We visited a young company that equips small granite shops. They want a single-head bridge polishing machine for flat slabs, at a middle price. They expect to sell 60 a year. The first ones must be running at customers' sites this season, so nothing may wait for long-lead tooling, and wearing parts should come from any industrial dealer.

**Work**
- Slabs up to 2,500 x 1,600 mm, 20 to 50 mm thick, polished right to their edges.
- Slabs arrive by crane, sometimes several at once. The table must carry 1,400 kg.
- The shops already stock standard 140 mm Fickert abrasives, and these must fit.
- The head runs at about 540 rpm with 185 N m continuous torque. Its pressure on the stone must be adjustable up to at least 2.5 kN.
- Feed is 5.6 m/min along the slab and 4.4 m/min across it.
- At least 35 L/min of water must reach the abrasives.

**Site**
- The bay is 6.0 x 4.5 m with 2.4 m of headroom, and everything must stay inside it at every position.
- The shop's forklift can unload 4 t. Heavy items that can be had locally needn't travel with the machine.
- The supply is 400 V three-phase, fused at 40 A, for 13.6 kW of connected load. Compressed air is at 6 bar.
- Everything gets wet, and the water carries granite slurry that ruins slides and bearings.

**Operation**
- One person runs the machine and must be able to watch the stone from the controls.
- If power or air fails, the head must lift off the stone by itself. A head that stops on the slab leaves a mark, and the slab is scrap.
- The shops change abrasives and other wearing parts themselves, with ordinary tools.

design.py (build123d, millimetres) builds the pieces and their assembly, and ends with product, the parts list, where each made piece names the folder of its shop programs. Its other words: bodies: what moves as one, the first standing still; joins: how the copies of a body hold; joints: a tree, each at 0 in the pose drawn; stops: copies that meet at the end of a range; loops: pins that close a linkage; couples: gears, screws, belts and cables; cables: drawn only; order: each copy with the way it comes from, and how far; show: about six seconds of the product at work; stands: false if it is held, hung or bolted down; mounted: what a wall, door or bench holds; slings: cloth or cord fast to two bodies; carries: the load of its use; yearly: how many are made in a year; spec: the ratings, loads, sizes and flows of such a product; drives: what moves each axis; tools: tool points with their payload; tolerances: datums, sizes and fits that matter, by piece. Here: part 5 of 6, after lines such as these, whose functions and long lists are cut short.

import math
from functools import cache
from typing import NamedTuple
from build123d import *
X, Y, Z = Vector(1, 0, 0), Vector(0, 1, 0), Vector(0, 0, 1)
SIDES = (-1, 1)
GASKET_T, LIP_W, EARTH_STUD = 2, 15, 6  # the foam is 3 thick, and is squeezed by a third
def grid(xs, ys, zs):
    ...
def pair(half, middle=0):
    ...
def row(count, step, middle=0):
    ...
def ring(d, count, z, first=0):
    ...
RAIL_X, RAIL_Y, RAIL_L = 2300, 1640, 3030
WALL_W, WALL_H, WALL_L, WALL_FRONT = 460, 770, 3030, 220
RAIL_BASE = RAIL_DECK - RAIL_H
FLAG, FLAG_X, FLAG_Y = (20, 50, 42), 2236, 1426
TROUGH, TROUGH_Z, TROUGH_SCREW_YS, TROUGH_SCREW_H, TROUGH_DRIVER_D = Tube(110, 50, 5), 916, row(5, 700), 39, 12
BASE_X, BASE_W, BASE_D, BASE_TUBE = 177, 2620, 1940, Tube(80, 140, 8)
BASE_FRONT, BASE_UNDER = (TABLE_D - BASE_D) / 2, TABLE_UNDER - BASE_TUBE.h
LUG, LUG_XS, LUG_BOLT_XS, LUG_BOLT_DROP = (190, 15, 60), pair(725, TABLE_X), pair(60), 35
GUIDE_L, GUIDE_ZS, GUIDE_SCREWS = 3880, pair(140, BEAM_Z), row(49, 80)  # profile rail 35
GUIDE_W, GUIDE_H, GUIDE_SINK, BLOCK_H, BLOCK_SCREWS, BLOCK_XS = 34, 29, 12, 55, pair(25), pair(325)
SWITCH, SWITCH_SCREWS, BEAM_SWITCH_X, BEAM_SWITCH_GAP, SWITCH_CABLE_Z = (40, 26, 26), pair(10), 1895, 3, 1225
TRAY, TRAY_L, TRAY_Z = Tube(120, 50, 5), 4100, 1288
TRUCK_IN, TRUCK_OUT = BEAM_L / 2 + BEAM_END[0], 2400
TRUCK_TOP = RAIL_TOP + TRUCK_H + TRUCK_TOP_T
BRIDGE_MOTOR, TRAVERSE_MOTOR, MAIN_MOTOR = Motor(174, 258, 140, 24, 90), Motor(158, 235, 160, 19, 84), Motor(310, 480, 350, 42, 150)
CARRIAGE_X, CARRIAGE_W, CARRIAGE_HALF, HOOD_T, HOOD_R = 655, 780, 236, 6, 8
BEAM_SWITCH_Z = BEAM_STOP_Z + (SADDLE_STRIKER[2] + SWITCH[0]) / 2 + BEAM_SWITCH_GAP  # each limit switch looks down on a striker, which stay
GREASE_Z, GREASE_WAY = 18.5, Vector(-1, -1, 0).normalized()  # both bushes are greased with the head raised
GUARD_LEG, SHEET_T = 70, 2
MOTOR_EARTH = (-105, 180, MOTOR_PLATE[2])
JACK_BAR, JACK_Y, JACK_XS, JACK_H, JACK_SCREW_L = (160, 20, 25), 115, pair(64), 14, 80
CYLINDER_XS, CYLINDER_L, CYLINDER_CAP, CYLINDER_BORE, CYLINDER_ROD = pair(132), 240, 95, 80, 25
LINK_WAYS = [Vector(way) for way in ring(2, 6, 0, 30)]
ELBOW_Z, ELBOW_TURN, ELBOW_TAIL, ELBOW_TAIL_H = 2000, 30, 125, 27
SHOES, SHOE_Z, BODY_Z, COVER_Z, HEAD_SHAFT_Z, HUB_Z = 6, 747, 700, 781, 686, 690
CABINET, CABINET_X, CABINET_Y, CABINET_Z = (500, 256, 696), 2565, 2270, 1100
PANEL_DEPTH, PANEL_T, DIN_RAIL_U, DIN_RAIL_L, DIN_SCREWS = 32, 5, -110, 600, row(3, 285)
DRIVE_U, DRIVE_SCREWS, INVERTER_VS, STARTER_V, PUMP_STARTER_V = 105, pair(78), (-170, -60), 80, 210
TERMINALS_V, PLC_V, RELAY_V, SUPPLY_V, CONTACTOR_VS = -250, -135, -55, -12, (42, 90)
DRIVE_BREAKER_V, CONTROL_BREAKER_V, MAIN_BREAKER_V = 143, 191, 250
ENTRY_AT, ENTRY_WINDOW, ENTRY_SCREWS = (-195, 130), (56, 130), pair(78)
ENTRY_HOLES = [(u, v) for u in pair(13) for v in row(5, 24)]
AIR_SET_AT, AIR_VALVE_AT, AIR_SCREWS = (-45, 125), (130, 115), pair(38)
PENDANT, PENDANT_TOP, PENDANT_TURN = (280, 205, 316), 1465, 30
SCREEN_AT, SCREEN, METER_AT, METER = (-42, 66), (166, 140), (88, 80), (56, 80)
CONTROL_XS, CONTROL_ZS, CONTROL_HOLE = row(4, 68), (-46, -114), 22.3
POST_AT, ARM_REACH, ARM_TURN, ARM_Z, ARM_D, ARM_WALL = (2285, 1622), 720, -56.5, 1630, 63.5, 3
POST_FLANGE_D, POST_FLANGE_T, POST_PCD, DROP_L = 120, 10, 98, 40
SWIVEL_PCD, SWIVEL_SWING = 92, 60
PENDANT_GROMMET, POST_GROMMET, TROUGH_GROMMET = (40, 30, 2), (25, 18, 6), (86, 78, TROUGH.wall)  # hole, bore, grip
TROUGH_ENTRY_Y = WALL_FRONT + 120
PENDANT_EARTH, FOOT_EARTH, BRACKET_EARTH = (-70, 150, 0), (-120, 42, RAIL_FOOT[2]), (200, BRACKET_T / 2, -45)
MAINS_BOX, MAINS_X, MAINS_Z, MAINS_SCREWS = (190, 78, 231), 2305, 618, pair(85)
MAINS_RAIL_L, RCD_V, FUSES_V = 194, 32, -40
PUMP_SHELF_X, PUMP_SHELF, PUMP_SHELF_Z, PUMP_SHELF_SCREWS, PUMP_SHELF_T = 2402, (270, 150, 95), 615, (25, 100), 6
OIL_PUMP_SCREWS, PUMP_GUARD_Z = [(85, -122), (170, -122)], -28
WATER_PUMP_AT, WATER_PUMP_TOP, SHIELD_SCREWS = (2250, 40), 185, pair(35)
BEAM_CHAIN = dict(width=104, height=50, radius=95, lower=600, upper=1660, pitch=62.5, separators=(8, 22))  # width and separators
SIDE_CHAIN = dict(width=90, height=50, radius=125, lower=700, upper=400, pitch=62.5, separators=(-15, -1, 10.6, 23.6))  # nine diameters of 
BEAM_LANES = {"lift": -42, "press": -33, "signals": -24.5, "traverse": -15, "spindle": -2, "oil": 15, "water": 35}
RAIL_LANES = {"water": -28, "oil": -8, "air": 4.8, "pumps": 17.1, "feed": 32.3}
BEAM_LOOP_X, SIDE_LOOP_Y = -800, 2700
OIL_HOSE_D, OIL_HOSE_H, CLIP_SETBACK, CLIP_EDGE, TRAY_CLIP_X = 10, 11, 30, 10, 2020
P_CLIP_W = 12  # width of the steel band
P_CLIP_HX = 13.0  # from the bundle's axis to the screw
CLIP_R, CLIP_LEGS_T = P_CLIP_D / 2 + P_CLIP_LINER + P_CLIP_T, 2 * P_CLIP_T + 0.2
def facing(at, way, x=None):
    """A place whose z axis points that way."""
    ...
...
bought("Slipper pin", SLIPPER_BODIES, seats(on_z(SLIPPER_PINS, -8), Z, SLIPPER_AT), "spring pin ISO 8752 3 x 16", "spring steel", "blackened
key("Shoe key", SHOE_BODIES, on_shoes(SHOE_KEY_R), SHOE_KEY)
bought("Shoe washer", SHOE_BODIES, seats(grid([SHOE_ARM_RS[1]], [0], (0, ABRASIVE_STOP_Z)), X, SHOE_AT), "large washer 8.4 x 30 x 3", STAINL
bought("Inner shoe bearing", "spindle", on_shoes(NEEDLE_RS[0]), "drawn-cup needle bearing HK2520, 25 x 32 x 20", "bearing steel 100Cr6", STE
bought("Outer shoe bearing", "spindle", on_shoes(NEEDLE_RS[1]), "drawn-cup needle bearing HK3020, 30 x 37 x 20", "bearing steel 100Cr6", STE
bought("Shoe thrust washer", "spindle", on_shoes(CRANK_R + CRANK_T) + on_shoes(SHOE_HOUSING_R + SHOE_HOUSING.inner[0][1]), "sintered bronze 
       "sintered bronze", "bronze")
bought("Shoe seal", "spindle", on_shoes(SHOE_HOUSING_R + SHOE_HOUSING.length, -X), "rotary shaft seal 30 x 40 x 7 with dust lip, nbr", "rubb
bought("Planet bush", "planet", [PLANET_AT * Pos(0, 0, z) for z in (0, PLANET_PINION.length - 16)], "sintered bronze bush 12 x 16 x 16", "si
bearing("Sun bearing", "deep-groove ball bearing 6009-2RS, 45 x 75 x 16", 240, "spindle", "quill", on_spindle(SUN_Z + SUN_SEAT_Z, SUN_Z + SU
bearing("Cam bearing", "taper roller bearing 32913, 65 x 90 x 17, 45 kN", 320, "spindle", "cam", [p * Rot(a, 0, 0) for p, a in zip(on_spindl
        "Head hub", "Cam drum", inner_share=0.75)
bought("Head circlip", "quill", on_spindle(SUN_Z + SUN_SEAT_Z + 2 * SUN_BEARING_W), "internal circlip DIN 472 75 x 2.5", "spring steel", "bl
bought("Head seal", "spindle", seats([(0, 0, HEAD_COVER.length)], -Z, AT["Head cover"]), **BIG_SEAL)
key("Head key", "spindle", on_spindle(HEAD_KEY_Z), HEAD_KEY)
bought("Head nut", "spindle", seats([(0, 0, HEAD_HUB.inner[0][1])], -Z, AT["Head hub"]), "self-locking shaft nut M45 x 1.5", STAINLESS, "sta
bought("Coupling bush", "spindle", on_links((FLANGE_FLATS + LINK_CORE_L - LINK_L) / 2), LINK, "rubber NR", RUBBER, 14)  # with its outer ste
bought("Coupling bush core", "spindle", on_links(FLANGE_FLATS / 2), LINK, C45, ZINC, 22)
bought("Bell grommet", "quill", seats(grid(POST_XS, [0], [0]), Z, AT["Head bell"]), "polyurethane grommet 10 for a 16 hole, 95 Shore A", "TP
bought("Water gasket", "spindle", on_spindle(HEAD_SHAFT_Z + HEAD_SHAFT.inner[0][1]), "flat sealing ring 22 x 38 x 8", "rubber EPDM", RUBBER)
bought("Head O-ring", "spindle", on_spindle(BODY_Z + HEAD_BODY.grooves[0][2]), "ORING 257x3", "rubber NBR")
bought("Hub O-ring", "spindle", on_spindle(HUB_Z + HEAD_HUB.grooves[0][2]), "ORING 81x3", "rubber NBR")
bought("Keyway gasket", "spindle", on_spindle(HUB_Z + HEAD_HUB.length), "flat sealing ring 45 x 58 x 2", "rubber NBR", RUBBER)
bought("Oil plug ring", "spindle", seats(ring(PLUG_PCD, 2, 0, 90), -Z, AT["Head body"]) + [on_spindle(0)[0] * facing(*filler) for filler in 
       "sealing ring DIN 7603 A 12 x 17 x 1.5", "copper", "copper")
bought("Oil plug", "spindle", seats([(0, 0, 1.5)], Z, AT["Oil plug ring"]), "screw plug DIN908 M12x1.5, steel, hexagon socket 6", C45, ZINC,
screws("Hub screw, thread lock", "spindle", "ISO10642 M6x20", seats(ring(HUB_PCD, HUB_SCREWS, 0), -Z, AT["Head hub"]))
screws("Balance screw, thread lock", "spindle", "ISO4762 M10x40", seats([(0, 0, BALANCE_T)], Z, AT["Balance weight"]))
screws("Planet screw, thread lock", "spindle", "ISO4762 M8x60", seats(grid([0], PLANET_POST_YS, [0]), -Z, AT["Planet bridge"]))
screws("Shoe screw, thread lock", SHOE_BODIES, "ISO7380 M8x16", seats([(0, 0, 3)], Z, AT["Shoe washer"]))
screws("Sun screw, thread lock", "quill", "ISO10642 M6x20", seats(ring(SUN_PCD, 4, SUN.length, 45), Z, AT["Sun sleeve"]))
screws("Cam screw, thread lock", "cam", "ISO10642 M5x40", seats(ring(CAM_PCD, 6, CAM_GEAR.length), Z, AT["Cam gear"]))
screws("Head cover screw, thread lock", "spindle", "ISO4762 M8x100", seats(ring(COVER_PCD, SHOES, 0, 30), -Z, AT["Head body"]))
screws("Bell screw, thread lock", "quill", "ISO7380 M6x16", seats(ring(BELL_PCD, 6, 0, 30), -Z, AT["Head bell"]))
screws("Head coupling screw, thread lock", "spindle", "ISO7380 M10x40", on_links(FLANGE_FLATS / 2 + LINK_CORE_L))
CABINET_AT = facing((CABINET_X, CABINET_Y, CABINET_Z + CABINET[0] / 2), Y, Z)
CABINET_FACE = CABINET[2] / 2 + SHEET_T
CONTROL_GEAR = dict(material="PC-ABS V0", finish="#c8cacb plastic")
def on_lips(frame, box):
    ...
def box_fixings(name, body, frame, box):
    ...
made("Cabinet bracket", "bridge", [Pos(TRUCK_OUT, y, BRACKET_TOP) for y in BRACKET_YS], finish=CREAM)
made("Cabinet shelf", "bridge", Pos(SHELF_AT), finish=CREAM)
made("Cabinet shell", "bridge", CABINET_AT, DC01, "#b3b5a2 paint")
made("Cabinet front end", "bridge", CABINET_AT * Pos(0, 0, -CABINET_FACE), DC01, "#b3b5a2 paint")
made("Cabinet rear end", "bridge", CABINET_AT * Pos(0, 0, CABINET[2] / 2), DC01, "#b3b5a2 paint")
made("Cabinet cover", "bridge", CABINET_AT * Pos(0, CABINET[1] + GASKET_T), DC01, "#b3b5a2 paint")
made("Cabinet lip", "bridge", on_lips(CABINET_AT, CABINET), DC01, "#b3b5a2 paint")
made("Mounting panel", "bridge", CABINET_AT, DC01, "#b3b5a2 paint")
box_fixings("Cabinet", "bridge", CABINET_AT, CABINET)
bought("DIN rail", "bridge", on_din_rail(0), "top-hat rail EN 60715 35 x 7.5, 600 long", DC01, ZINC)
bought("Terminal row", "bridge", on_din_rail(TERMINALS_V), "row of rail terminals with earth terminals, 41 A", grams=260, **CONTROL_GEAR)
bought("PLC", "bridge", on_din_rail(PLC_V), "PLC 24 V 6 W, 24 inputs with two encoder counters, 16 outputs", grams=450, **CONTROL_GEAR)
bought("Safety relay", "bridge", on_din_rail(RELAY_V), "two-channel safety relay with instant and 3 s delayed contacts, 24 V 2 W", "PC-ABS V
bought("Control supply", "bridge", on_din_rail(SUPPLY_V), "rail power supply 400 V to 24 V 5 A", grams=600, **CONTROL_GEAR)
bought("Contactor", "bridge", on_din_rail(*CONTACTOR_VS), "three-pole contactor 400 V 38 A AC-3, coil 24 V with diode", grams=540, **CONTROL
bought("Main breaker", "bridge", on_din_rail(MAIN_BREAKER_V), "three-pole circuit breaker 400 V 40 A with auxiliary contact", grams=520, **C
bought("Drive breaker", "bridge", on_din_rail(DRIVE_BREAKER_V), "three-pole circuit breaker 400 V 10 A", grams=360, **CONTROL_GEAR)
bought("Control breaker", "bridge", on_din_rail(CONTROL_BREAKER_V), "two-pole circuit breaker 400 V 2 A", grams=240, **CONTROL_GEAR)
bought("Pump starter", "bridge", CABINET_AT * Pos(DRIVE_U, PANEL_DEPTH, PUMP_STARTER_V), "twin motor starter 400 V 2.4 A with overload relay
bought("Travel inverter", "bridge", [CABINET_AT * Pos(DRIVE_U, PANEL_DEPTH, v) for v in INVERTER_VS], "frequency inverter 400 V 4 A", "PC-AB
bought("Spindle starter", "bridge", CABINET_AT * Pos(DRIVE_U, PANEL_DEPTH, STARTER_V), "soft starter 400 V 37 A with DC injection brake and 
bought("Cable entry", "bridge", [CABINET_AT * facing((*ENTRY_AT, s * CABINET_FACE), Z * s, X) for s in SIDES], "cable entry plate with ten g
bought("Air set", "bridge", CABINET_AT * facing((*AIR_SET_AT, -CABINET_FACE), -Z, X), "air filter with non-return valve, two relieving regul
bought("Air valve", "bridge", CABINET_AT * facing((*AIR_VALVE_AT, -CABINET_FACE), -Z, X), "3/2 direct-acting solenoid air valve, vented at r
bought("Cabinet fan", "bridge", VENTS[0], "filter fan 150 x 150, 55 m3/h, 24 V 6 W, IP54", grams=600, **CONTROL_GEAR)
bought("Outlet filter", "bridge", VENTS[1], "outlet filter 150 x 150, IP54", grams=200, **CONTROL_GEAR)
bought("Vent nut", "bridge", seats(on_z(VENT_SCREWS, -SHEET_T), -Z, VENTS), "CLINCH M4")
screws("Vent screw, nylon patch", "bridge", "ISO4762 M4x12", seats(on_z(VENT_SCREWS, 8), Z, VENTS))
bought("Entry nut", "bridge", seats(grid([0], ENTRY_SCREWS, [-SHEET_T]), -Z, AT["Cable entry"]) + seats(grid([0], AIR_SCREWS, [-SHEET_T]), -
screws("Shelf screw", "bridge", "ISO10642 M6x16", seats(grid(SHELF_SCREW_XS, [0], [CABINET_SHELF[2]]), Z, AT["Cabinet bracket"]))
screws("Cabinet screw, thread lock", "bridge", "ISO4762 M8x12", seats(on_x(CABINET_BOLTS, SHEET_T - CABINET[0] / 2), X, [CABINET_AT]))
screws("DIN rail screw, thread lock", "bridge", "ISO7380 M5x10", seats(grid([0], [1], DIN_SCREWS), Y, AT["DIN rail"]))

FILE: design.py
screws("Inverter screw", "bridge", "ISO4762 M5x12", seats(grid(DRIVE_SCREWS, [4], [0]), Y, AT["Travel inverter"] + AT["Spindle starter"] + AT["Pump starter"]))
screws("Entry screw, thread lock", "bridge", "ISO4762 M4x12", seats(grid([0], ENTRY_SCREWS, [8]), Z, AT["Cable entry"]) + seats(grid([0], AIR_SCREWS, [3]), Z, AT["Air set"] + AT["Air valve"]))
DIN_MODULES = every("Terminal row", "PLC", "Safety relay", "Control supply", "Contactor", "Drive breaker", "Control breaker", "Main breaker")
join("snap", DIN_MODULES, "DIN rail")
join("press", "Entry nut", every("Cabinet front end", "Cabinet rear end", "Cabinet front end", "Cabinet front end"))
join("weld", "Cabinet bracket", "Truck drive plate")
join("weld", every("Cabinet front end", "Cabinet rear end", "Mounting panel"), "Cabinet shell")
join("weld", "Cabinet lip", every("Cabinet front end", "Cabinet rear end"))

# ---- Cable chains
bought("Beam cable chain", "bridge", Pos(BEAM_LOOP_X, CHAIN_Y, CHAIN_Z), "cable chain 50 x 104, radius 95, 41 links, with separators", "PA6", BLACK, 3900)
bought("Side cable chain", "bridge", Pos(SIDE_CHAIN_X, SIDE_LOOP_Y, SIDE_CHAIN_Z) * Rot(0, 0, -90), "cable chain 50 x 90, radius 125, 24 links, with separators", "PA6", BLACK, 2300)
made("Side chain arm", "bridge", Pos(spot(AT["Side cable chain"][0], SIDE_CHAIN["upper"] + 12, 0, SIDE_CHAIN["radius"] - SIDE_CHAIN["height"] / 2)))
join("weld", "Side chain arm", "Truck drive plate")


def fixed_end(chain):
    return grid([chain["lower"] + 12], pair(chain["width"] / 2 - 7), [3 - chain["radius"] - chain["height"] / 2])


def end_clips(name, chain, lanes):
    """In the oil hose's lane, beyond the fixed and the moving end of a chain."""
    return [AT[name][0] * Pos(chain[end] + 12 + CLIP_SETBACK, lanes["oil"], s * chain["radius"] - chain["height"] / 2) for end, s in zip(("lower", "upper"), SIDES)]


screws("Chain anchor screw", ["bridge", "frame"], "ISO4762 M5x12", seats(fixed_end(BEAM_CHAIN), Z, AT["Beam cable chain"]) + seats(fixed_end(SIDE_CHAIN), Z, AT["Side cable chain"]))
screws("Chain driver screw", ["carriage", "bridge"], "ISO4762 M5x12", seats(grid([0], pair(BEAM_CHAIN["width"] / 2 - 7), [3]), Z, [Pos(CHAIN_END)])
       + seats(grid(pair(SIDE_CHAIN["width"] / 2 - 7), [0], [3]), Z, AT["Side chain arm"]))
SIDE_CLIPS, BEAM_CLIPS = end_clips("Side cable chain", SIDE_CHAIN, RAIL_LANES), end_clips("Beam cable chain", BEAM_CHAIN, BEAM_LANES)
TRAY_CLIP = AT["Chain tray"][0] * Pos(TRAY_CLIP_X, BEAM_LANES["oil"], TRAY.wall)
P_CLIP, CLIP_BODIES = "P-clip 10 mm, band 12 wide, rubber-lined steel, M5", ["frame", "bridge", "bridge", "bridge", "carriage"]
bought("Oil hose clip", CLIP_BODIES, [p * Rot(0, 0, 90) for p in (*SIDE_CLIPS, TRAY_CLIP, *BEAM_CLIPS)], P_CLIP, ZINC, ZINC, 5.4)
bought("Oil hose clip liner", CLIP_BODIES, AT["Oil hose clip"], P_CLIP, "rubber", RUBBER, 1.1, flexible=True)
bought("Clip washer", CLIP_BODIES, seats([(P_CLIP_HX, 0, CLIP_LEGS_T)], Z, AT["Oil hose clip"]), "ISO7089 M5")
screws("Clip screw, thread lock", CLIP_BODIES, "ISO7380 M5x8", seats([(0, 0, 1)], Z, AT["Clip washer"]))

# ---- Pendant
ARM_AT = Pos(*POST_AT) * Rot(0, 0, ARM_TURN)
SWIVEL_AT = Pos((ARM_AT * Pos(ARM_REACH, 0, PENDANT_TOP)).position) * Rot(0, 0, PENDANT_TURN)
PENDANT_AT = SWIVEL_AT * Pos(0, -PENDANT[1] / 2, -SHEET_T - PENDANT[2] / 2)
CONTROLS = seats([(x, 0, z) for z in CONTROL_ZS for x in CONTROL_XS], -Y, [PENDANT_AT], X)
BARREL = axial_thread(22, 0, -14, 1, True)
made("Post flange", "bridge", Pos(*POST_AT, TRUCK_TOP), STAINLESS, "stainless steel")
made("Pendant post", "bridge", ARM_AT * Pos(0, 0, TRUCK_TOP + POST_FLANGE_T), STAINLESS, "stainless steel")
made("Pendant boom", "bridge", ARM_AT * facing((BOOM_L, 0, ARM_Z), -X, -Z), STAINLESS, "stainless steel")
bought("Arm elbow", "bridge", ARM_AT * facing((BOOM_L, 0, ARM_Z - ARM_D), -Y, X), "butt-weld elbow 63.5 x 3, short radius", STAINLESS, "stainless steel")
made("Pendant drop", "bridge", SWIVEL_AT * Pos(0, 0, SWIVEL_H), STAINLESS, "stainless steel")
SWIVEL = "pendant swivel coupling for tube 63.5, with friction ring and stops"
bought("Swivel collar", "bridge", SWIVEL_AT, SWIVEL, STAINLESS, "stainless steel", 900,
       threads=[t for way in (X, -X) for t in thread(8, [way * 41 + Z * (SWIVEL_H + 10)], -way, 9)])
bought("Swivel neck", "pendant", SWIVEL_AT, SWIVEL, STAINLESS, "stainless steel", 900)
made("Pendant shell", "pendant", PENDANT_AT, DC01, GREY)
made("Pendant roof", "pendant", PENDANT_AT * Pos(0, 0, PENDANT[2] / 2), DC01, GREY)
made("Pendant floor", "pendant", PENDANT_AT * Pos(0, 0, -PENDANT[2] / 2 - SHEET_T), DC01, GREY)
made("Pendant cover", "pendant", PENDANT_AT * Pos(0, PENDANT[1] + GASKET_T), DC01, GREY)
made("Pendant lip", "pendant", on_lips(PENDANT_AT, PENDANT), DC01, GREY)
box_fixings("Pendant", "pendant", PENDANT_AT, PENDANT)
bought("Swivel nut", "pendant", seats(ring(SWIVEL_PCD, 4, -SHEET_T, 45), -Z, [SWIVEL_AT]), "CLINCH M5")
bought("Pendant grommet", "pendant", seats([(0, 0, 0)], -Z, [SWIVEL_AT]), "rubber cable grommet 30 for a 40 hole", "rubber EPDM", RUBBER)
bought("Post grommet", "bridge", seats([(POST_GROMMET[2] - ARM_D / 2, 0, POST_L - POST_CABLE_DROP)], -X, AT["Pendant post"]), "rubber cable grommet 18 for a 25 hole", "rubber EPDM", RUBBER)
TOUCH_PANEL = "touch panel 5.7 inch, 24 V 7 W"
bought("Touch panel", "pendant", PENDANT_AT * Pos(SCREEN_AT[0], 0, SCREEN_AT[1]), TOUCH_PANEL, "PC-ABS V0", "#7b8794 plastic", 550)
bought("Touch screen glass", "pendant", AT["Touch panel"], TOUCH_PANEL, "glass", "#a5d8ee plastic", 50)
bought("Load meter", "pendant", PENDANT_AT * Pos(METER_AT[0], 0, METER_AT[1]), "panel meter for the spindle's load, 24 V 1 W", "PC-ABS V0", "white plastic", 120)
bought("Speed knob", "pendant", CONTROLS[:1], "panel potentiometer 22 mm, 5 kilohm", "PA6", "#55585c plastic", 40, threads=BARREL)
bought("Start button", "pendant", CONTROLS[2:4], "lit push button 22 mm, 24 V, 1 NO", "PA6", "#14583c plastic", 35, threads=BARREL)
bought("Emergency stop", "pendant", CONTROLS[4:5], "mushroom emergency stop for a 22 hole, two NC contacts, 24 V", "PA6", "#c8202a plastic", 60, threads=BARREL)
bought("Selector switch", "pendant", CONTROLS[1:2] + CONTROLS[5:], "selector switch 22 mm, three positions, 24 V", "PA6", "#55585c plastic", 40, threads=BARREL)
PANEL_NUT = dict(spec="hex lock nut M22x1, 26 across flats, 2.5 high", material="brass C360", finish="chrome", threads=axial_thread(22, 0, 2.5, 1))
bought("Control nut", "pendant", seats([(0, 0, -SHEET_T)], -Z, CONTROLS), **PANEL_NUT)
bought("Panel nut", "pendant", seats(on_y(SCREEN_SCREWS, SHEET_T), Y, AT["Touch panel"]) + seats(on_y(METER_SCREWS, SHEET_T), Y, AT["Load meter"]), "CLINCH M4")
screws("Post screw", "bridge", "ISO4762 M8x25", seats(ring(POST_PCD, 4, POST_FLANGE_T, 45), Z, AT["Post flange"]))
screws("Swivel set screw", "bridge", "ISO4026 M8x10", [SWIVEL_AT * facing(way * (ARM_D / 2 + 10) + Z * (SWIVEL_H + 10), way) for way in (X, -X)])
screws("Swivel screw", "pendant", "ISO4762 M5x12", seats(ring(SWIVEL_PCD, 4, 5, 45), Z, [SWIVEL_AT]))
screws("Panel screw", "pendant", "ISO7380 M4x10", seats(on_y(SCREEN_SCREWS, -6), -Y, AT["Touch panel"]) + seats(on_y(METER_SCREWS, -6), -Y, AT["Load meter"]))
join("press", every("Swivel nut", "Pendant grommet"), "Pendant roof")
join("press", "Post grommet", "Pendant post")
join("press", "Panel nut", "Pendant shell")
join("glue", "Touch screen glass", "Touch panel")
for a, b in (("Pendant post", "Post flange"), ("Pendant boom", "Pendant post"), ("Arm elbow", "Pendant boom"), ("Pendant drop", "Arm elbow"),
             ("Pendant roof", "Pendant shell"), ("Pendant floor", "Pendant shell"), ("Pendant lip", every("Pendant floor", "Pendant roof"))):
    join("weld", a, b)  # TIG

# ---- Mains box and pumps
MAINS_AT, PUMP_SHELF_AT = Pos(MAINS_X, WALL_FRONT, MAINS_Z) * Rot(0, 0, 180), Pos(PUMP_SHELF_X, WALL_FRONT, PUMP_SHELF_Z)
made("Mains box shell", "frame", MAINS_AT, DC01, GREY)
made("Mains box roof", "frame", MAINS_AT * Pos(0, 0, MAINS_BOX[2] / 2), DC01, GREY)
made("Mains box floor", "frame", MAINS_AT * Pos(0, 0, -MAINS_BOX[2] / 2 - SHEET_T), DC01, GREY)
made("Mains box cover", "frame", MAINS_AT * Pos(0, MAINS_BOX[1] + GASKET_T), DC01, GREY)
made("Mains box lip", "frame", on_lips(MAINS_AT, MAINS_BOX), DC01, GREY)
box_fixings("Mains box", "frame", MAINS_AT, MAINS_BOX)
bought("Mains rail", "frame", MAINS_AT * Pos(0, SHEET_T), "top-hat rail EN 60715 35 x 7.5, 194 long", DC01, ZINC)
bought("Residual current breaker", "frame", MAINS_AT * Pos(0, SHEET_T, RCD_V), "four-pole residual current breaker 400 V 40 A, 30 mA, type B", grams=450, **CONTROL_GEAR)
bought("Mains terminals", "frame", MAINS_AT * Pos(0, SHEET_T, FUSES_V), "three-pole rail fuse holder 400 V with fuses of 40 A, and earth terminal", grams=300, **CONTROL_GEAR)
join("snap", every("Residual current breaker", "Mains terminals"), "Mains rail")
bought("Isolator", "frame", seats(on_z([ISOLATOR_AT], SHEET_T), Z, AT["Mains box roof"]), "lockable main switch, three poles, 400 V 40 A", "PA6 V0", "#ddd23a plastic", 210, threads=BARREL)
bought("Mains gland", "frame", seats(on_z(MAINS_GLANDS, 0), -Z, AT["Mains box floor"]), "cable gland M22x1 with strain relief", "PA6", BLACK, 18, threads=axial_thread(22, 0, -10, 1, True))
bought("Gland nut", "frame", seats([(0, 0, -SHEET_T)], -Z, AT["Isolator"] + AT["Mains gland"]), **PANEL_NUT)
made("Pump shelf", "frame", PUMP_SHELF_AT, finish=GREY)
made("Pump guard", "frame", PUMP_SHELF_AT * Pos(30, -PUMP_SHELF[1]), DC01, GREY)
OIL_PUMP, WATER_PUMP = "lubrication pump set with reservoir and gear motor, 400 V 90 W", "centrifugal water pump 60 L/min at 2 bar, 400 V 550 W"
bought("Oil pump", "frame", PUMP_SHELF_AT, OIL_PUMP, "aluminium", "#8d918b paint", 4200)
bought("Oil pump motor", "frame", PUMP_SHELF_AT, OIL_PUMP, "aluminium", "#2c4a2c paint", 4600)
bought("Water pump", "frame", Pos(*WATER_PUMP_AT), WATER_PUMP, IRON, "#3c5448 paint", 11700, threads=thread(6, grid(SHIELD_SCREWS, [0], [WATER_PUMP_TOP]), -Z, 17))
made("Splash shield", "frame", Pos(*WATER_PUMP_AT, WATER_PUMP_TOP), DC01, SAGE)
screws("Wall screw", "frame", "ISO4762 M8x25", seats(grid([0], [1], MAINS_SCREWS), Y, AT["Mains rail"]) + seats(grid(PUMP_SHELF_SCREWS, [-PUMP_SHELF_T], [-45]), -Y, [PUMP_SHELF_AT]))

screws("Pump screw, thread lock", "frame", "ISO7380 M6x16", seats(on_z(OIL_PUMP_SCREWS, 8), Z, [PUMP_SHELF_AT]) + seats(grid(SHIELD_SCREWS, [0], [SHEET_T]), Z, AT["Splash shield"]))
screws("Pump guard screw", "frame", "ISO7380 M5x10", seats(grid(pair(16), [-SHEET_T], [PUMP_GUARD_Z]), -Y, AT["Pump guard"]))
join("weld", every("Mains box roof", "Mains box floor"), "Mains box shell")
join("weld", "Mains box lip", every("Mains box floor", "Mains box roof"))

# ---- Earthing, on bare metal: the three covers and the pendant; the two rails, the table, the bridge and the carriage
STUD_BODIES, BOND_BODIES = ["frame", "bridge", "pendant", "pendant"], ["frame", "frame", "frame", "bridge", "carriage"]
STUDS = [AT[f"{name} cover"][0] * facing(cover_earth(box), -Y) for name, box in (("Mains box", MAINS_BOX), ("Cabinet", CABINET), ("Pendant", PENDANT))]
STUDS += seats([PENDANT_EARTH], Z, AT["Pendant floor"])
TABLE_EARTH = (LUG_XS[1] + LUG_BOLT_XS[1], BASE_FRONT + BASE_D, BASE_UNDER + LUG_BOLT_DROP)
BONDS = seats([FOOT_EARTH], Z, AT["Rail foot"][3::4], -X) + [facing(TABLE_EARTH, Y)] + seats([BRACKET_EARTH], Y, AT["Cabinet bracket"][1:])
BONDS += seats([MOTOR_EARTH], Z, AT["Motor plate"], -X)
bought("Earth stud", STUD_BODIES, STUDS, "STUD M6x16")
bought("Earth lug", STUD_BODIES, seats([(0, 0, SHEET_T)], Z, STUDS), "ring cable lug for M6", "copper", ZINC)
bought("Earth washer", STUD_BODIES, seats([(0, 0, 1)], Z, AT["Earth lug"]), "toothed lock washer DIN 6797 A 6.4", "spring steel", ZINC)
bought("Earth nut", STUD_BODIES, seats([(0, 0, 0.7)], Z, AT["Earth washer"]), "ISO4032 M6")
bought("Frame earth lug", BOND_BODIES, BONDS, "ring cable lug for M8", "copper", ZINC)
bought("Frame earth washer", BOND_BODIES, seats([(0, 0, 1)], Z, BONDS), "toothed lock washer DIN 6797 A 8.4", "spring steel", ZINC)
screws("Earth screw", BOND_BODIES, "ISO4762 M8x12", seats([(0, 0, 0.8)], Z, AT["Frame earth washer"]))
join("press", "Earth stud", every("Mains box cover", "Cabinet cover", "Pendant cover", "Pendant floor"))


# ======== Order of assembly

def named(copies):
    return [c for n in ([copies] if isinstance(copies, str) else copies) for c in (every(n) if n in AT else [n])]


def put(copies, way=None, travel=300, **more):
    return {"put": named(copies), **({} if way is None else {"from": list(way), "travel": travel}), **more}


def axis_of(copy):
    name, _, number = copy.rpartition("-")
    return Vector([round(v, 6) for v in Plane(AT[name][int(number) - 1]).z_dir])


def driven(*copies, travel=None, sign=1):
    """Steps that bring screws, nuts and pins in along their own axes, all of one direction together."""
    steps = {}
    for copy in named(copies):
        name, way = copy.rpartition("-")[0], axis_of(copy) * sign
        steps.setdefault((name, *way), put([], way, travel or SCREW_L[name] + 5))["put"].append(copy)
    return list(steps.values())


def singly(*copies, travel=None):
    return [step for copy in named(copies) for step in driven(copy, travel=travel)]


def from_within(frame, box, travel, *names):
    """Steps that bring nuts in through the open side of a box, by way of its middle."""
    middle, out = spot(frame, 0, box[1] / 2, 0), Plane(frame).y_dir * box[1]
    return [put(c, path=[list(axis_of(c) * travel), list(middle - spot(p, 0, 0, travel)), list(out)]) for name in names for c, p in zip(every(name), AT[name])]


def group(name, *steps):
    return {"group": name, "steps": list(steps)}


def rings(name, number):
    return [f"{name} inner ring-{number}", f"{name} outer ring-{number}"]


def side_rail(k):
    s, own = SIDES[k], lambda *names: share(k, 2, *names)
    return [group(f"side rail {k + 1}", put(own("Rail flange")), put(own("Rail foot"), -Z), put(own("Rail web"), Z), put(own("Rail head"), Z), put(own("Rail rib"), X * -s),
                  *[put(c, Y * t) for c, t in zip(own("Rail end plate"), SIDES)], put(own("Track pad", "Side rack pad"), Z),
                  put(own("Rail stop", "Rack ledge") + every("Switch flag") * k, Z), *driven(*own("Levelling screw"))),
            put(f"@side rail {k + 1}", Z, 400)]


def truck(k):
    s, own = SIDES[k], lambda *names: share(k, 2, *names)
    wheels = [group(f"wheel {w + 1}", put(ALL_WHEELS[w]), *[put(rings("Wheel bearing", 2 * w + n), X * s, 60) for n in (1, 2)], put(f"Wheel circlip-{w + 1}", X * s, 30),
                    put(f"Axle spacer-{w + 1}", X * -s, 30)) for w in (2 * k, 2 * k + 1)]
    fittings = [put(["Cabinet bracket", "Side chain arm"], X)] if k else [put("Oil tank", Z), put("Oil tank end", Z)]
    return [*wheels,
            group(f"truck {k + 1}", put(TRUCK_TOPS[k]), put(own("Truck inner plate") + [OUTER_PLATES[k]], -Z), put(own("Truck end plate"), -Z), *fittings,
                  *[put("@" + w["group"], -Z) for w in wheels], put(own("Wheel axle"), X * s), put(own("Axle washer"), X * -s, 40),
                  put(own("Axle nut, thread lock"), X * -s, 40), put([f"Flange bearing housing-{k + 1}", f"Flange bearing insert-{k + 1}"], X * -s, 60),
                  *driven(*share(k, 3, "Flange bearing bolt"))),
            put(f"@truck {k + 1}", Z, 400)]


def stub_shaft(k, name):
    return [group(f"stub {k + 1}", put(name), put(f"Cross shaft key-{k + 1}", Y, 30), put(f"Pinion-{k + 1}", X * SIDES[k]), *driven(f"Pinion set screw, thread lock-{k + 1}")),
            put(f"@stub {k + 1}", X * SIDES[k], 900)]


def radially(name, travel):
    return [put(c, Plane(p).x_dir, travel) for c, p in zip(every(name), SHOE_AT)]


def with_stud(name, k):
    return group(name.lower(), put(name), *driven(f"Earth stud-{k}", travel=20, sign=-1), *driven(f"Earth lug-{k}", f"Earth washer-{k}", f"Earth nut-{k}", travel=20))


PENDANT_BACK = Plane(PENDANT_AT).y_dir
ORDER = [
    put(["Left wall", "Right wall"]), *side_rail(0), *side_rail(1), put("Anchor washer", Z, 30), *driven("Anchor bolt"), put("Grout", in_place="poured"),
    *driven("Bridge buffer", travel=35), group("guide track", put("Guide track"), *driven("Track oil elbow", travel=20)), put("@guide track", Z),
    put(["Flat track", "Rack shim"], Z), put("Side rack", Z), *driven("Track screw", "Side rack screw"),
    group("trough", put("Cable trough"), put("Trough end plate", -Y), put("Trough grommet", Z)), put("@trough", X), *driven("Trough screw"),
    *truck(0), *truck(1), *[put(share(k, 2, "Lift hook"), X * -s, 100) for k, s in enumerate(SIDES)], *driven("Hook screw, thread lock"),
    group("beam", put("Beam"), put(["Guide pad", "Rack pad", "Beam stop", "Switch pad", "Bellows plate"], -Y, 400), put(["Pillow pad", "Chain tray"], Y),
          put("Beam end plate-1", -X), put("Beam end plate-2", X), put(["Profile rail", "Beam rack"], -Y), *driven("Profile rail screw", "Beam rack screw"),
          *[put(share(k, 2, "Guide block"), path=[[SIDES[k] * (GUIDE_L / 2 + 80) - CARRIAGE_X - BLOCK_XS[k], 0, 0], [0, -200, 0]]) for k in (0, 1)]),
    put("@beam", Z, 600), *driven("Beam dowel", travel=45, sign=-1), *driven("Beam bolt"),
    group("cross shaft", put("Cross shaft"), *[put(share(k, 2, "Pillow block housing", "Pillow block insert"), X * s, 1500) for k, s in enumerate(SIDES)],
          *driven("Shaft coupling", travel=100)),
    put("@cross shaft", Y, 900), *driven("Pillow block bolt"), *stub_shaft(0, "Idle stub shaft"), *stub_shaft(1, "Drive stub shaft"), *driven("Coupling pin", travel=70),
    put(["Flange bearing housing-3", "Flange bearing insert-3"], -X), *driven(*share(2, 3, "Flange bearing bolt"), "Insert grub screw"), put("Cross shaft key-3", Y, 30),
    put(["Bridge reducer", "Bridge worm wheel", "Bridge motor stator", "Bridge motor cowl", "Bridge encoder", "Bridge motor rotor"], X, 700), *driven("Reducer screw"),
    put("Cabinet shelf", X, 500), *driven("Shelf screw"),
    *driven("Carriage buffer", travel=35), put(["Carriage limit switch", "Bridge limit switch-1", "Flat wiper-1", "Flat wiper-3"], -Y, 100),
    put(["Bridge limit switch-2", "Flat wiper-2", "Flat wiper-4"], Y, 100), *driven("Switch screw", "Wiper screw", travel=80), *driven("Truck striker", travel=30, sign=-1),
    put(every("Truck nose")[::2], -Y, 100), put(every("Truck nose")[1::2], Y, 100), put("Hand lubricator", Z), *driven("Nose screw, thread lock", "Lubricator screw"),

    group("spindle", put("Spindle"), put(rings("Nose bearing", 2), -Z, 150), put(rings("Nose bearing", 1), -Z, 150), put("Flange key", X, 50)),
    group("quill", put("Quill"), put("@spindle", -Z, 1000), put(rings("Tail bearing", 1), Z, 600), put("Tail circlip", Z, 600), put("Nose cap", -Z, 150),
          put("Nose seal", -Z, 100), *driven("Nose cap screw"), put("Drive flange", -Z, 100), put("Flange nut", -Z, 50), put("Torque post", -Z, 100)),
    group("carriage", put("Spindle housing"), *driven("Quill bush", travel=200, sign=-1), put("Quill wiper", -Z, 200), put("@quill", -Z, 900), put("Quill key", -X, 120),
          put("Housing dowel", Y, 60), put("Saddle", Y), put("Saddle striker", Y), *driven("Housing bolt", "Striker screw"),
          put("Carriage hood", Y), *driven("Hood screw"), put("Drip oiler", Z, 50),
          put("Grease nipple", GREASE_WAY, 20)),
    put("@carriage", -Y, 900), *driven("Block screw"),
    group("traverse drive", put(["Traverse reducer", "Traverse output shaft", "Traverse motor stator", "Traverse motor cowl", "Traverse encoder", "Traverse motor rotor"]),
          put("Pinion-3", Y, 80), *driven("Pinion set screw, thread lock-3")),
    put("@traverse drive", -Y, 600), *singly("Traverse screw"),
    group("belt case", put("Case floor"), put("Case wall", Z)), put("@belt case", Z, 500), *driven("Case screw"), put("Case dowel", Z, 150),
    group("pulley", put("Spline sleeve"), put("Spindle pulley", Z, 100), *driven("Pulley screw, thread lock")),
    group("carrier", put("Pulley carrier"), put(rings("Pulley bearing", 1), Z, 100), put(rings("Pulley bearing", 2), Z, 100), put("Carrier circlip", Z, 60),
          put("@pulley", -Z, 100), put("Sleeve nut", Z, 60)),
    group("deck", put("Case deck"), put("Jack bar", Z), put("@carrier", -Z, 100), put("Gaiter flange", Z), *driven("Carrier screw")),
    put("V belt", in_place="threaded"),  # they are endless, so they are laid round the spindle before the deck closes the case
    put("@deck", Z, 500), *driven("Deck screw"), put("Deck dowel", Z, 50),
    group("main motor", put(["Main motor stator", "Main motor cowl", "Main motor rotor"]), put("Motor plate", -Z), *singly("Motor bolt"), put("Motor pulley", -Z),
          put("Pulley washer", -Z), *driven("Pulley end bolt, thread lock")),
    put("@main motor", Z, 500),
    *[step for k in (1, 2) for step in (group(f"jack {k}", put(f"Jack screw-{k}"), put(f"Jack lock nut-{k}", Y, JACK_SCREW_L)), put(f"@jack {k}", -Y, 50))],
    put("Motor plate washer", Z, 15), *driven("Motor plate screw"),
    put("Belt guard-1", -Y), put("Belt guard-2", Y), *driven("Guard screw, thread lock"), put(["Chain arm", "Water valve"], X, 20), *driven("Chain arm screw", "Water valve screw, stainless A2"),
    group("depth collar", put("Depth collar"), *driven("Depth collar screw")), put("@depth collar", Z, 400),
    group("gaiter", put("Spline gaiter"), put("Gaiter clip-1", -Z, 20), put("Gaiter clip-2", Z, 20)), put("@gaiter", Z, 400),
    put("Thrust column", Z, 400), put(rings("Thrust bearing", 1), Z, 400), put(rings("Thrust bearing", 2), Z, 400), put(["Column circlip", "Thrust nut"], Z, 400),
    put("Column seal", Z, 200), put(["Union rotor", "Union body"], Z, 400), *[put(share(k, 2, "Cylinder barrel", "Cylinder rod"), Z, 600) for k in (0, 1)], *driven("Cylinder screw"),
    put("Yoke", Z), *driven("Column screw", "Union stop screw, thread lock"), put("Rod nut, thread lock", Z, 150), put("Water elbow", Z, 60),

    group("sun", put("Sun sleeve"), put("Head cap", -Z, 100), *driven("Sun screw, thread lock"), put(rings("Sun bearing", 1), Z, 60), put(rings("Sun bearing", 2), Z, 60),
          put("Head circlip", Z, 30), put("Head bell", -Z, 100), *driven("Bell screw, thread lock"), put("Bell grommet", Z, 50)),
    group("planet", put("Planet pinion"), put("Planet wheel", Z, 50), put("Planet bush-1", -Z, 30), put("Planet bush-2", Z, 30)),
    group("head cover", put("Head cover"), put("Head seal", Z, 30), put("Planet pin", -Z, 80), put("@planet", -Z, 80), put("Planet post", -Z, 80), put("Planet bridge", -Z, 80),
          put("Balance weight", -Z, 80), *driven("Planet screw, thread lock", "Balance screw, thread lock", travel=80),
          *driven(*share(1, 2, "Oil plug ring", "Oil plug"), travel=20)),
    *[group(f"crank {k + 1}", put(f"Shoe crank-{k + 1}"), *driven(f"Cam follower-{k + 1}", travel=20), *driven(*share(k, SHOES, "Cam slipper"), travel=30, sign=-1),
            *driven(*share(k, SHOES, "Slipper pin"), travel=30)) for k in range(SHOES)],
    group("cam", put("Cam drum"), put(rings("Cam bearing", 1), -Z, 60), put("Short head spacer", Z, 60), put(rings("Cam bearing", 2), Z, 60), put("Cam gear", Z, 40),
          *driven("Cam screw, thread lock"), *[put(f"@crank {k}", Plane(p).x_dir, 40) for k, p in enumerate(SLIPPER_AT, 1)]),
    *[group(f"shoe housing {k}", put(f"Shoe housing-{k}"), *driven(f"Inner shoe bearing-{k}", travel=30, sign=-1),
            *driven(f"Shoe thrust washer-{SHOES + k}", f"Outer shoe bearing-{k}", travel=50), *driven(f"Shoe seal-{k}", travel=20, sign=-1)) for k in range(1, SHOES + 1)],
    group("hub", put("Head hub"), put("Hub O-ring", Z, 80)),
    group("head body", put("Head body"), *[put(f"@shoe housing {k}", path=[list(Plane(p).x_dir * -75), [0, 0, 100]]) for k, p in enumerate(SHOE_AT, 1)],
          put("Head O-ring", Z, 20), put("@hub", -Z, 100), *driven("Hub screw, thread lock"), put("@cam", Z, 100), put(share(0, 2, "Shoe thrust washer"), Z, 80),
          *radially("Shoe shaft", 100), *driven("Crank pin", travel=70), *[put(c, Plane(p).z_dir, 15) for c, p in zip(every("Shoe key"), SHOE_AT)],
          *radially("Shoe arm", 130), *driven("Shoe washer", "Shoe screw, thread lock", travel=30)),
    group("head", put("Head shaft"), *[put(share(k, len(LINK_WAYS), "Coupling bush", "Coupling bush core"), way, 40) for k, way in enumerate(LINK_WAYS)],
          put("@sun", -Z), put("@head cover", -Z), put("Long head spacer", -Z), put("Keyway gasket", -Z), put("Head key", path=[[20, 0, 0], [0, 0, -120]]), put("@head body", -Z),
          put("Head nut", -Z, 100), *driven("Head cover screw, thread lock", *share(0, 2, "Oil plug ring", "Oil plug"), travel=150), put("Water gasket", Z, 50),
          *[put(f"Abrasive-{k + 1}", path=[list(Plane(SHOE_AT[k]).x_dir * -42), list(Plane(SHOE_AT[k]).z_dir * -100)]) for k in (0, 1, 2, 3, 5, 4)]),
    put("@head", -Z, 150), *driven("Head coupling screw, thread lock"),

    with_stud("Mains box cover", 1), with_stud("Cabinet cover", 2), with_stud("Pendant cover", 3), with_stud("Pendant floor", 4),
    group("cabinet", put("Cabinet shell"), put("Mounting panel", X), put("Cabinet front end", -Y), put("Cabinet rear end", Y), put("Cabinet lip", X),
          *from_within(CABINET_AT, CABINET, 20, "Cabinet nut", "Entry nut", "Vent nut")),
    put("@cabinet", X, 500), *singly("Cabinet screw, thread lock"), put(["DIN rail", "Travel inverter", "Spindle starter", "Pump starter"], X), *driven("DIN rail screw, thread lock", "Inverter screw"),
    put(DIN_MODULES, X), *driven("Cable entry", "Air set", "Air valve", "Cabinet fan", "Outlet filter", travel=80), *singly("Entry screw, thread lock", travel=30),
    *driven("Vent screw, nylon patch"), put("Cabinet gasket", X), put("@cabinet cover", X), *driven("Cabinet cover screw"),
    group("arm", put("Post flange"), put("Pendant post", Z), put("Pendant boom", Z), put("Arm elbow", Plane(ARM_AT).x_dir), put("Pendant drop", -Z),
          *driven("Post grommet", travel=20)),
    put("@arm", Z, 600), *singly("Post screw"),
    group("pendant", put("Pendant shell"), put("Pendant roof", Z), put("@pendant floor", -Z), put("Pendant lip", PENDANT_BACK),
          *from_within(PENDANT_AT, PENDANT, 20, "Pendant nut", "Swivel nut", "Panel nut"),
          put(["Swivel collar", "Swivel neck"], Z), put(["Touch panel", "Touch screen glass"], -PENDANT_BACK, 80),
          put(["Load meter", "Speed knob", "Start button", "Emergency stop", "Selector switch"], -PENDANT_BACK, 80), *from_within(PENDANT_AT, PENDANT, 60, "Control nut"),
          *from_within(PENDANT_AT, PENDANT, 20, "Pendant grommet"), put("Pendant gasket", PENDANT_BACK), put("@pendant cover", PENDANT_BACK),
          *driven("Swivel screw", "Panel screw", "Pendant cover screw")),
    put("@pendant", -Z, 60), *driven("Swivel set screw"),
    put("Beam cable chain", in_place="threaded"), put("Side cable chain", in_place="threaded"), *singly("Chain anchor screw", travel=58), *driven("Chain driver screw"),
    *[put(clip, Z, 58) for clip in zip(every("Oil hose clip"), every("Oil hose clip liner"))], *singly("Clip washer", "Clip screw, thread lock", travel=58),
    put(["Left bellows", "Right bellows"], -Y, 400), *driven("Bellows end screw, thread lock", "Bellows hood screw, thread lock"),
    group("mains box", put("Mains box shell"), put("Mains box roof", Z), put("Mains box floor", -Z), put("Mains box lip", -Y),
          *from_within(MAINS_AT, MAINS_BOX, 20, "Mains box nut"),
          *driven("Isolator", "Mains gland", travel=60), *from_within(MAINS_AT, MAINS_BOX, 60, "Gland nut")),
    put("@mains box", -Y), put(["Mains rail", "Pump shelf"], -Y), *driven("Wall screw"), put(["Residual current breaker", "Mains terminals"], -Y),
    put("Mains box gasket", -Y), put("@mains box cover", -Y),
    put(["Oil pump", "Oil pump motor"], -Y), put("Water pump", -Y), put(["Splash shield", "Pump guard"], -Y),
    *driven("Pump screw, thread lock", "Pump guard screw", "Mains box cover screw"),

    group("base", put("Base long tube-1"), put("Base side tube", Z), put("Base long tube-2", Y), put("Base leg", -Z), put("Leg cap", -Z), put("Shelf bearer", X),
          put("Tool shelf", Z), put("Foot nut", -Z, 50), put("Levelling foot", -Z, 150)),
    group("table", put("Table long tube-1"), put(["Table side tube", "Table joist"], Z), put("Table long tube-2", Y), put("Table top", Z), put("Table lug", -Z),
          put("@base", -Z, 500), *driven("Lug screw"), put("Slab stop plate", -Y), *driven("Stop plate screw"), put("Slab stop", -Y), put("Stop spring", -Y),
          *driven("Stop bolt, thread lock", travel=40)),
    put("@table", -Y, 2300), *driven("Frame earth lug", "Frame earth washer", "Earth screw", travel=20), put("Granite slab", -Y, 1900), put(STACKS, Z), put("Head prop", Z),
]


# ======== Cables and hoses

def run(d, finish, *legs):
    """A cable along straight legs (body, corners), each corner rounded."""
    corners = [(body, Vector(p)) for body, points in legs for p in points]
    steps = [b - a for (_, a), (_, b) in zip(corners, corners[1:])]
    through = [(*corners[0], steps[0])]
    for (body, p), a, b in zip(corners[1:], steps, steps[1:]):
        back = min(5 * d, 0.48 * a.length, 0.48 * b.length)
        through += [(body, p - a.normalized() * back, a), (body, p + b.normalized() * back, b)]
    through.append((*corners[-1], steps[-1]))
    return {"d": d, "finish": finish, "through": [[body, [round(v, 1) for v in p], [round(v, 3) for v in way.normalized()]] for body, p, way in through]}


def entry(hole, end=-1, out=0):
    return spot(CABINET_AT, *shifted(ENTRY_HOLES, *ENTRY_AT)[hole], end * (CABINET_FACE + out))


def from_drive(hole, along):
    """From the underside of an inverter or a starter down to the line of a hole in the entry plates."""
    u, depth = shifted(ENTRY_HOLES, *ENTRY_AT)[hole]
    return [spot(CABINET_AT, DRIVE_U - 70, depth, along), spot(CABINET_AT, u, depth, along)]


def from_module(hole, along, high, end=-1):
    """From the lower terminals of a unit on the DIN rail to an entry plate."""
    u, depth = shifted(ENTRY_HOLES, *ENTRY_AT)[hole]
    return [spot(CABINET_AT, *p) for p in ((DIN_RAIL_U - high / 2, 50, along), (u, 50, along + end * 15), (u, depth, end * (CABINET_FACE - 30)))]


def jumper(d, first, second, rise=45):
    """A link between the upper terminals (along, height) of two units in the cabinet."""
    (a, high_a), (b, high_b), top = first, second, DIN_RAIL_U + 50 + rise
    return run(d, RUBBER, ("bridge", [spot(CABINET_AT, *p) for p in ((DIN_RAIL_U + high_a / 2, 50, a), (top, 50, a), (top, 50, b), (DIN_RAIL_U + high_b / 2, 50, b))]))


def feeder(d, along, high, to, depth):
    middle = (DIN_RAIL_U + high / 2 + DRIVE_U - 70) / 2
    return run(d, RUBBER, ("bridge", [spot(CABINET_AT, *p) for p in ((DIN_RAIL_U + high / 2, depth, along), (middle - 20, depth, along), (middle + 20, depth, to), (DRIVE_U - 70, depth, to))]))


def along_beam(lane, over_truck=True):
    """Over the right truck, along the tray and round the beam's chain: the legs on the bridge and on the carriage."""
    step, r = BEAM_LANES[lane], BEAM_CHAIN["radius"]
    y, z, k = CHAIN_Y + step, CHAIN_Z - r, r * math.tan(math.pi / 8)
    on_bridge = [(TRUCK_OUT + 20, 1810 + step, TRUCK_TOP + 25), (2280 + step, 1810 + step, TRUCK_TOP + 25), (2280 + step, y + 42, z)] * over_truck
    on_bridge += [(2140, y + 42, z), (2070, y, z), (BEAM_LOOP_X - k, y, z), (BEAM_LOOP_X - r, y, CHAIN_Z - k)]
    return ("bridge", on_bridge), ("carriage", [(BEAM_LOOP_X - r, y, CHAIN_Z + k), (BEAM_LOOP_X - k, y, CHAIN_Z + r), (CHAIN_END.X + 80 + step, y, CHAIN_Z + r)])


def into_trough(lane, z):
    """Up through the grommet, where the lanes close up, and down to the height z in the trough."""
    step = RAIL_LANES[lane]
    x = TROUGH_X + 0.9 * step
    return [(x, TROUGH_ENTRY_Y, WALL_H + 55 + step), (x, TROUGH_ENTRY_Y, TROUGH_Z + 105), (SIDE_CHAIN_X + step, WALL_FRONT + 400, z)]


def along_rail(lane):
    """Up into the trough, round the side chain and out beside the right truck."""
    step = RAIL_LANES[lane]
    r, x = SIDE_CHAIN["radius"], SIDE_CHAIN_X + step
    k, z = r * math.tan(math.pi / 8), SIDE_CHAIN_Z - r
    return (("frame", [*into_trough(lane, z), (x, SIDE_LOOP_Y + k, z), (x, SIDE_LOOP_Y + r, SIDE_CHAIN_Z - k)]),
            ("bridge", [(x, SIDE_LOOP_Y + r, SIDE_CHAIN_Z + k), (x, SIDE_LOOP_Y + k, z + 2 * r), (x, 2200 + step, z + 2 * r)]))


def through_clip(clip, way):
    return [spot(clip, way * x, 0, CLIP_R) for x in pair(P_CLIP_W)]


def clip_to_clip(chain, clips, fixed, moving):
    """The oil hose from a chain's fixed end, round its loop, to its moving end: the legs on the two bodies."""
    r = chain["radius"]
    k = r * math.tan(math.pi / 8)

    def half(clip, length, up):
        loop = -(CLIP_SETBACK + 12 + length)
        return [spot(clip, x, 0, OIL_HOSE_H + z) for x, z in ((-CLIP_SETBACK, 0), (loop - k, 0), (loop - r, up * (r - k)))]

    return ((fixed, through_clip(clips[0], -1) + half(clips[0], chain["lower"], 1)),
            (moving, half(clips[1], chain["upper"], -1)[::-1] + through_clip(clips[1], 1)))


def gland_of(frame, motor, side, out=0):
    at = terminal_entry(motor)
    return spot(frame, side * (at.X + out), at.Y, at.Z)


def mains_gland(k, z):
    return spot(MAINS_AT, *MAINS_GLANDS[k], z)


def over_wall(y, z):
    """Up the outside of the right wall."""
    return [(WALL_OUT + 25, y, z), (WALL_OUT + 25, y, WALL_H + 40)]


def into_switch(side):
    return grid([side * BEAM_SWITCH_X], [1687], [SWITCH_CABLE_Z, BEAM_SWITCH_Z + SWITCH[0] / 2])


def earth_point(place, out=0):
    return spot(place, 8, 0, 3 + out)


def hose_tail(out=0):
    return spot(AT["Water elbow"][0], ELBOW_TAIL + out, 0, ELBOW_TAIL_H)


def port(k, z, out=0):
    return spot(AT["Cylinder barrel"][k], 0, CYLINDER_CAP / 2 + 18 + out, z)


AIR, HOSE, WATER, EARTH = "#2a2d30 plastic", "#dcdad0 plastic", "#8b8a80 plastic", "#6f8a2a plastic"
CHAIN_TOP = SIDE_CHAIN_Z + SIDE_CHAIN["radius"]
VALVE_AT, LOW_PORT, HIGH_PORT = AT["Water valve"][0], 23, CYLINDER_L - 12
AIR_SET, AIR_VALVE = AT["Air set"][0], AT["Air valve"][0]
COUNTER_OUTLET = [spot(AIR_SET, *p) for p in ((-13, -60, 25), (-13, -125, 25), (-60, -125, 135))]
VALVE_OUTLET = [spot(AIR_VALVE, 5, 0, z) for z in (34, 130)]
WALL_OUT = RAIL_X + WALL_W / 2

# Rails: 400 V three-phase, 30 A, from the works through the isolator, the residual current breaker and the fuses, 4 x 6 mm2 along the side chain to the main breaker.
#        24 V, 5 A, from the control supply behind the control breaker: PLC, safety relay, contactor coils, fan, pendant, valves, switches and encoders.
# Main motor, 23 A: both contactors, soft starter with DC brake, 4 x 4 mm2 along the beam's chain.
# Behind the contactors and the drive breaker: bridge motor, 2.6 A, first inverter; traverse motor, 1.9 A, second inverter; water pump, 1.4 A, and oil pump, 0.4 A, pump starter.
# The travel motors have hybrid cables with the encoders' pairs, which the PLC counts; it lets the head down only over the slab. No axis has a holding brake.
# Limit switches, reed switches, flow and pressure switch go to PLC inputs; both valves, both starters and the inverters to its outputs.
# The emergency stop opens both channels of the safety relay. At once the inverters stop, the DC brake halts the spindle in 2 s and the air valve lets the head rise;
# after 3 s both contactors drop and cut every motor.
# Air, 6 bar: one regulator always holds 3 bar under the pistons, 3.0 kN against 1.7 kN of weight, and a non-return valve keeps it if the supply fails.
#      The other feeds the rod sides through the air valve: 1.5 to 6 bar press the head on the stone with 0 to 4.1 kN, less the spline's friction.
# Every motor cable has its earth core; the cabinet and the mains box are earthed through their terminals' feet.
# Cores that share a sheath or a duct are drawn as one cable, and tees in the hoses are left out
CABLES = [
    run(14, RUBBER, ("frame", [spot(MAINS_AT, ISOLATOR_AT[0] - 10, ISOLATOR_AT[1], 90), mains_gland(1, 90), mains_gland(1, 8 - MAINS_Z), (2640, 168, 8), (2640, 600, 8)])),  # supply to the isolator
    run(8, RUBBER, ("frame", [spot(MAINS_AT, ISOLATOR_AT[0], 54, z) for z in (85, RCD_V + 20)])),  # isolator to the residual current breaker
    run(8, RUBBER, ("frame", [spot(MAINS_AT, -33, 54, z) for z in (RCD_V - 20, FUSES_V + 15)])),  # on to the fuses
    run(14, RUBBER, ("frame", [mains_gland(0, FUSES_V - 33), mains_gland(0, -230), (WALL_OUT + 25, 192, 388), *over_wall(305, 500)]), *along_rail("feed"),
        ("bridge", [(2538, 2241, 1130), (2538, 2720, 1130), entry(7, 1, 100), entry(7, 1, -85), spot(CABINET_AT, DIN_RAIL_U - 36, 84, MAIN_BREAKER_V)])),  # feed to the cabinet
    run(10, RUBBER, ("frame", [(2420, 40, 151), (2420, 40, 215), (WALL_OUT + 25, 195, 215), *over_wall(335, 260)]), *along_rail("pumps"),
        ("bridge", [(2546, 2225, 1112), (2546, 2720, 1112), entry(6, 1, 100), *from_drive(6, PUMP_STARTER_V)[::-1]])),  # both pumps
    run(4, RUBBER, ("bridge", [spot(CABINET_AT, *p) for p in ((DIN_RAIL_U + 39, 100, SUPPLY_V), (DIN_RAIL_U + 39, 196, SUPPLY_V), (DIN_RAIL_U + 10, 190, CABINET_FACE - 52))])),  # fan
    run(6, RUBBER, ("frame", [(2450, 40, 151), (2450, 40, 195), (WALL_OUT + 25, 195, 195), (WALL_OUT + 25, 270, 240), (2615, 270, 815), (2615, 160, 815), (2574, 160, 815)])),  # on to the oil pump
    jumper(6, (MAIN_BREAKER_V, 85), (CONTACTOR_VS[1] + 12, 85), 60), jumper(6, (CONTACTOR_VS[1], 85), (CONTACTOR_VS[0], 85), 30),
    jumper(5, (CONTACTOR_VS[0] + 12, 85), (DRIVE_BREAKER_V, 85)), jumper(4, (MAIN_BREAKER_V - 14, 85), (CONTROL_BREAKER_V + 7, 85), 30),
    jumper(4, (CONTROL_BREAKER_V - 7, 85), (SUPPLY_V + 12, 100), 70), jumper(3, (SUPPLY_V - 12, 100), (PLC_V + 45, 90)),
    *[jumper(3, (RELAY_V, 96), (v - 12, 85), 54) for v in CONTACTOR_VS], jumper(3, (RELAY_V - 5, 96), (PLC_V + 15, 90), 25), jumper(5, (PLC_V - 35, 90), (TERMINALS_V, 60)),
    feeder(8, CONTACTOR_VS[0], 85, STARTER_V, 80), *[feeder(5, DRIVE_BREAKER_V, 85, v, 80) for v in (*INVERTER_VS, PUMP_STARTER_V)],
    *[feeder(4, PLC_V + dv, 90, v - 20, 74) for dv, v in zip(row(4, 26), (*INVERTER_VS, STARTER_V, PUMP_STARTER_V))],
    run(4, EARTH, ("frame", [earth_point(STUDS[0]), earth_point(STUDS[0], 20), *[spot(MAINS_AT, *p) for p in ((-48, 59, -95), (75, 59, -95), (75, 30, FUSES_V + 25), (40, 30, FUSES_V + 25))]])),  # cover to the earth terminal
    run(4, EARTH, ("bridge", [earth_point(STUDS[1]), earth_point(STUDS[1], 50), spot(CABINET_AT, 60, 200, -290), spot(CABINET_AT, DIN_RAIL_U + 24, 67, TERMINALS_V - 26)])),
    run(4, EARTH, ("pendant", [earth_point(STUDS[2]), earth_point(STUDS[2], 40), earth_point(STUDS[3], 220), earth_point(STUDS[3])])),
    run(4, EARTH, ("pendant", [earth_point(STUDS[3]), earth_point(STUDS[3], 150), spot(AT["Touch panel"][0], 45, 90, 30), spot(AT["Touch panel"][0], 45, 40, 30)])),  # the pendant cable's earth core
    run(7, EARTH, ("frame", [spot(MAINS_AT, 40, 45, -15), mains_gland(2, -60), mains_gland(2, 18 - MAINS_Z), (2056, 175, 18), (2056, 3032, 5), (2056, 3032, RAIL_BASE + 5), earth_point(BONDS[1])])),
    run(7, EARTH, ("frame", [earth_point(BONDS[1]), (2056, 3010, RAIL_BASE + 5), (2048, 3010, 18), (TABLE_EARTH[0], 2030, 18), earth_point(BONDS[2], 55), earth_point(BONDS[2])])),
    run(7, EARTH, ("frame", [earth_point(BONDS[2]), earth_point(BONDS[2], 70), (TABLE_EARTH[0], 2060, 5), (-2000, 3280, 5), (-2545, 3280, 5), (-2545, 3032, 5), (-2545, 3032, RAIL_BASE + 5),
                             earth_point(BONDS[0])])),
    run(7, EARTH, ("carriage", [gland_of(MAIN_MOTOR_AT, MAIN_MOTOR, 1), gland_of(MAIN_MOTOR_AT, MAIN_MOTOR, 1, 45), earth_point(BONDS[4], 60), earth_point(BONDS[4])])),  # from the motor cable's earth core
    run(7, EARTH, ("bridge", [*from_module(1, TERMINALS_V + 26, 60, 1), entry(1, 1, 50), (2600, 2670, 1047), earth_point(BONDS[3])])),
    run(13, RUBBER, ("bridge", [*from_drive(9, STARTER_V), entry(9, out=120)]), *along_beam("spindle"),
        ("carriage", [(945, 1925, 1515), (790, 1947, 1520), gland_of(MAIN_MOTOR_AT, MAIN_MOTOR, -1, 85), gland_of(MAIN_MOTOR_AT, MAIN_MOTOR, -1)])),
    run(10, RUBBER, ("bridge", [*from_drive(8, INVERTER_VS[1]), entry(8, out=115)]), *along_beam("traverse"),
        ("carriage", [(930, 1850, 1400), (880, 1590, 1400), gland_of(TRAVERSE_MOTOR_AT, TRAVERSE_MOTOR, -1, 90), gland_of(TRAVERSE_MOTOR_AT, TRAVERSE_MOTOR, -1)])),
    run(10, RUBBER, ("bridge", [*from_drive(7, INVERTER_VS[0]), entry(7, out=65), (2440, 1855, 1290), gland_of(BRIDGE_MOTOR_AT, BRIDGE_MOTOR, 1, 80), gland_of(BRIDGE_MOTOR_AT, BRIDGE_MOTOR, 1)])),
    run(7, RUBBER, ("bridge", [*from_module(2, PLC_V - 25, 90), entry(2, out=110)]), *along_beam("signals"),
        ("carriage", [(900, 1800, 1520), spot(VALVE_AT, 24, 130, 24), spot(VALVE_AT, 24, 55, 24)])),  # water valve and flow switch
    run(4, RUBBER, ("carriage", [spot(VALVE_AT, 24, 40, 38), spot(VALVE_AT, 24, 40, 135), (760, 1520, 1590), spot(AT["Cylinder barrel"][1], 0, 52.5, 52)])),  # lower reed switch
    run(4, RUBBER, ("carriage", [spot(AT["Cylinder barrel"][1], 0, 48.5, z) for z in (65, CYLINDER_L - 65)])),  # upper reed switch
    run(10, "#4a3f2c plastic", ("bridge", [*from_module(6, RELAY_V, 96), entry(6, out=170), (2420, 1740, 1250), spot(ARM_AT, -110, 0, 1290), spot(ARM_AT, -105, 0, ARM_Z - POST_CABLE_DROP),
                                           spot(ARM_AT, 8, 0, ARM_Z - POST_CABLE_DROP), spot(ARM_AT, 12, 0, ARM_Z), spot(ARM_AT, ARM_REACH, 0, ARM_Z)]),
        ("pendant", [spot(SWIVEL_AT, 0, 0, -90), spot(AT["Touch panel"][0], 30, 40, 0)])),  # pendant
    run(4, RUBBER, ("pendant", [spot(PENDANT_AT, *p) for p in ((0, 40, 80), (0, 80, 80), (METER_AT[0], 80, 80), (METER_AT[0], 40, 80))])),
    *[run(3, RUBBER, ("pendant", [spot(PENDANT_AT, *p) for p in ((x, 45, z), (x, 75 - z / 4, z), (x / 3 - 40, 75 - z / 4, 20 - z / 4), (x / 3 - 40, 40, 20 - z / 4))]))
      for x in CONTROL_XS for z in CONTROL_ZS],  # controls and emergency stop

    run(6, RUBBER, ("bridge", [*from_module(1, PLC_V - 55, 90), entry(1, out=190), (2420, 1544, 1110), (FLAG_X, 1544, 1110), (FLAG_X, 1544, 1084)])),  # front limit switch
    run(6, RUBBER, ("bridge", [*from_module(0, PLC_V + 45, 90, 1), entry(0, 1, 60), (2510, 2680, 1160), (2510, 2336, 1110), (FLAG_X, 2336, 1110), (FLAG_X, 2336, 1084)])),  # rear limit switch
    run(6, RUBBER, ("bridge", [*from_module(0, TERMINALS_V, 60), entry(0, out=210), (2420, 1705, 1240), (2215, 1705, 1240), (2200, 1645, 1240), (2140, 1645, 1240), (2120, 1687, SWITCH_CABLE_Z),
                               *into_switch(1)])),  # right limit switch
    run(8, HOSE, ("bridge", [*from_module(5, TERMINALS_V + 13, 60), entry(5, out=80), (2440, 1850, 1245), (2320, 1850, 1245), (2320, 2140, 1245), (2140, 2140, 1245), (2000, 2140, 940), (1900, 1945, 935),
                             (-40, 1945, 935), (-170, 1945, 840), (-350, 1945, 805), (-530, 1945, 850), (-620, 1945, 935), (-2130, 1945, 935), (-2130, 1687, 935),
                             (-2130, 1687, SWITCH_CABLE_Z), *into_switch(-1)])),  # left limit switch
    run(8, AIR, ("frame", [(2600, 600, 5), *over_wall(355, 5)]), *along_rail("air"),
        ("bridge", [(2540, 2190, CHAIN_TOP), (2540, 2120, 1130), (2540, 1895, 1130), (2540, 1895, 1319), spot(AIR_SET, 14, 75, 25)])),  # air supply
    run(8, AIR, ("bridge", [spot(AIR_SET, 14, -95, 25), spot(AIR_SET, 14, -150, 25), spot(AIR_VALVE, 5, -100, 20), spot(AIR_VALVE, 5, -30, 20)])),
    run(4, RUBBER, ("bridge", [*from_module(3, PLC_V, 90), entry(3, out=85), spot(AIR_VALVE, -90, 16, 85), spot(AIR_VALVE, -40, 16, 32)])),  # air valve
    run(4, RUBBER, ("bridge", [*from_module(4, PLC_V + 13, 90), entry(4, out=75), spot(AIR_SET, 0, -20, 80), spot(AIR_SET, 0, -20, 46)])),  # pressure switch
    *[run(8, AIR, ("bridge", [*source, (2640, 1775 + 14 * lane, 1160)]), *along_beam(name),
          ("carriage", [(800 + 14 * lane, 1780, 1530), (770 + 14 * lane, 1530, 1575), port(1, z, 55), port(1, z)]))
      for lane, (name, source, z) in enumerate((("lift", COUNTER_OUTLET, LOW_PORT), ("press", VALVE_OUTLET, HIGH_PORT)))],
    *[run(8, AIR, ("carriage", [port(1, z), port(1, z + 15, 55), port(0, z + 15, 55), port(0, z)])) for z in (LOW_PORT, HIGH_PORT)],
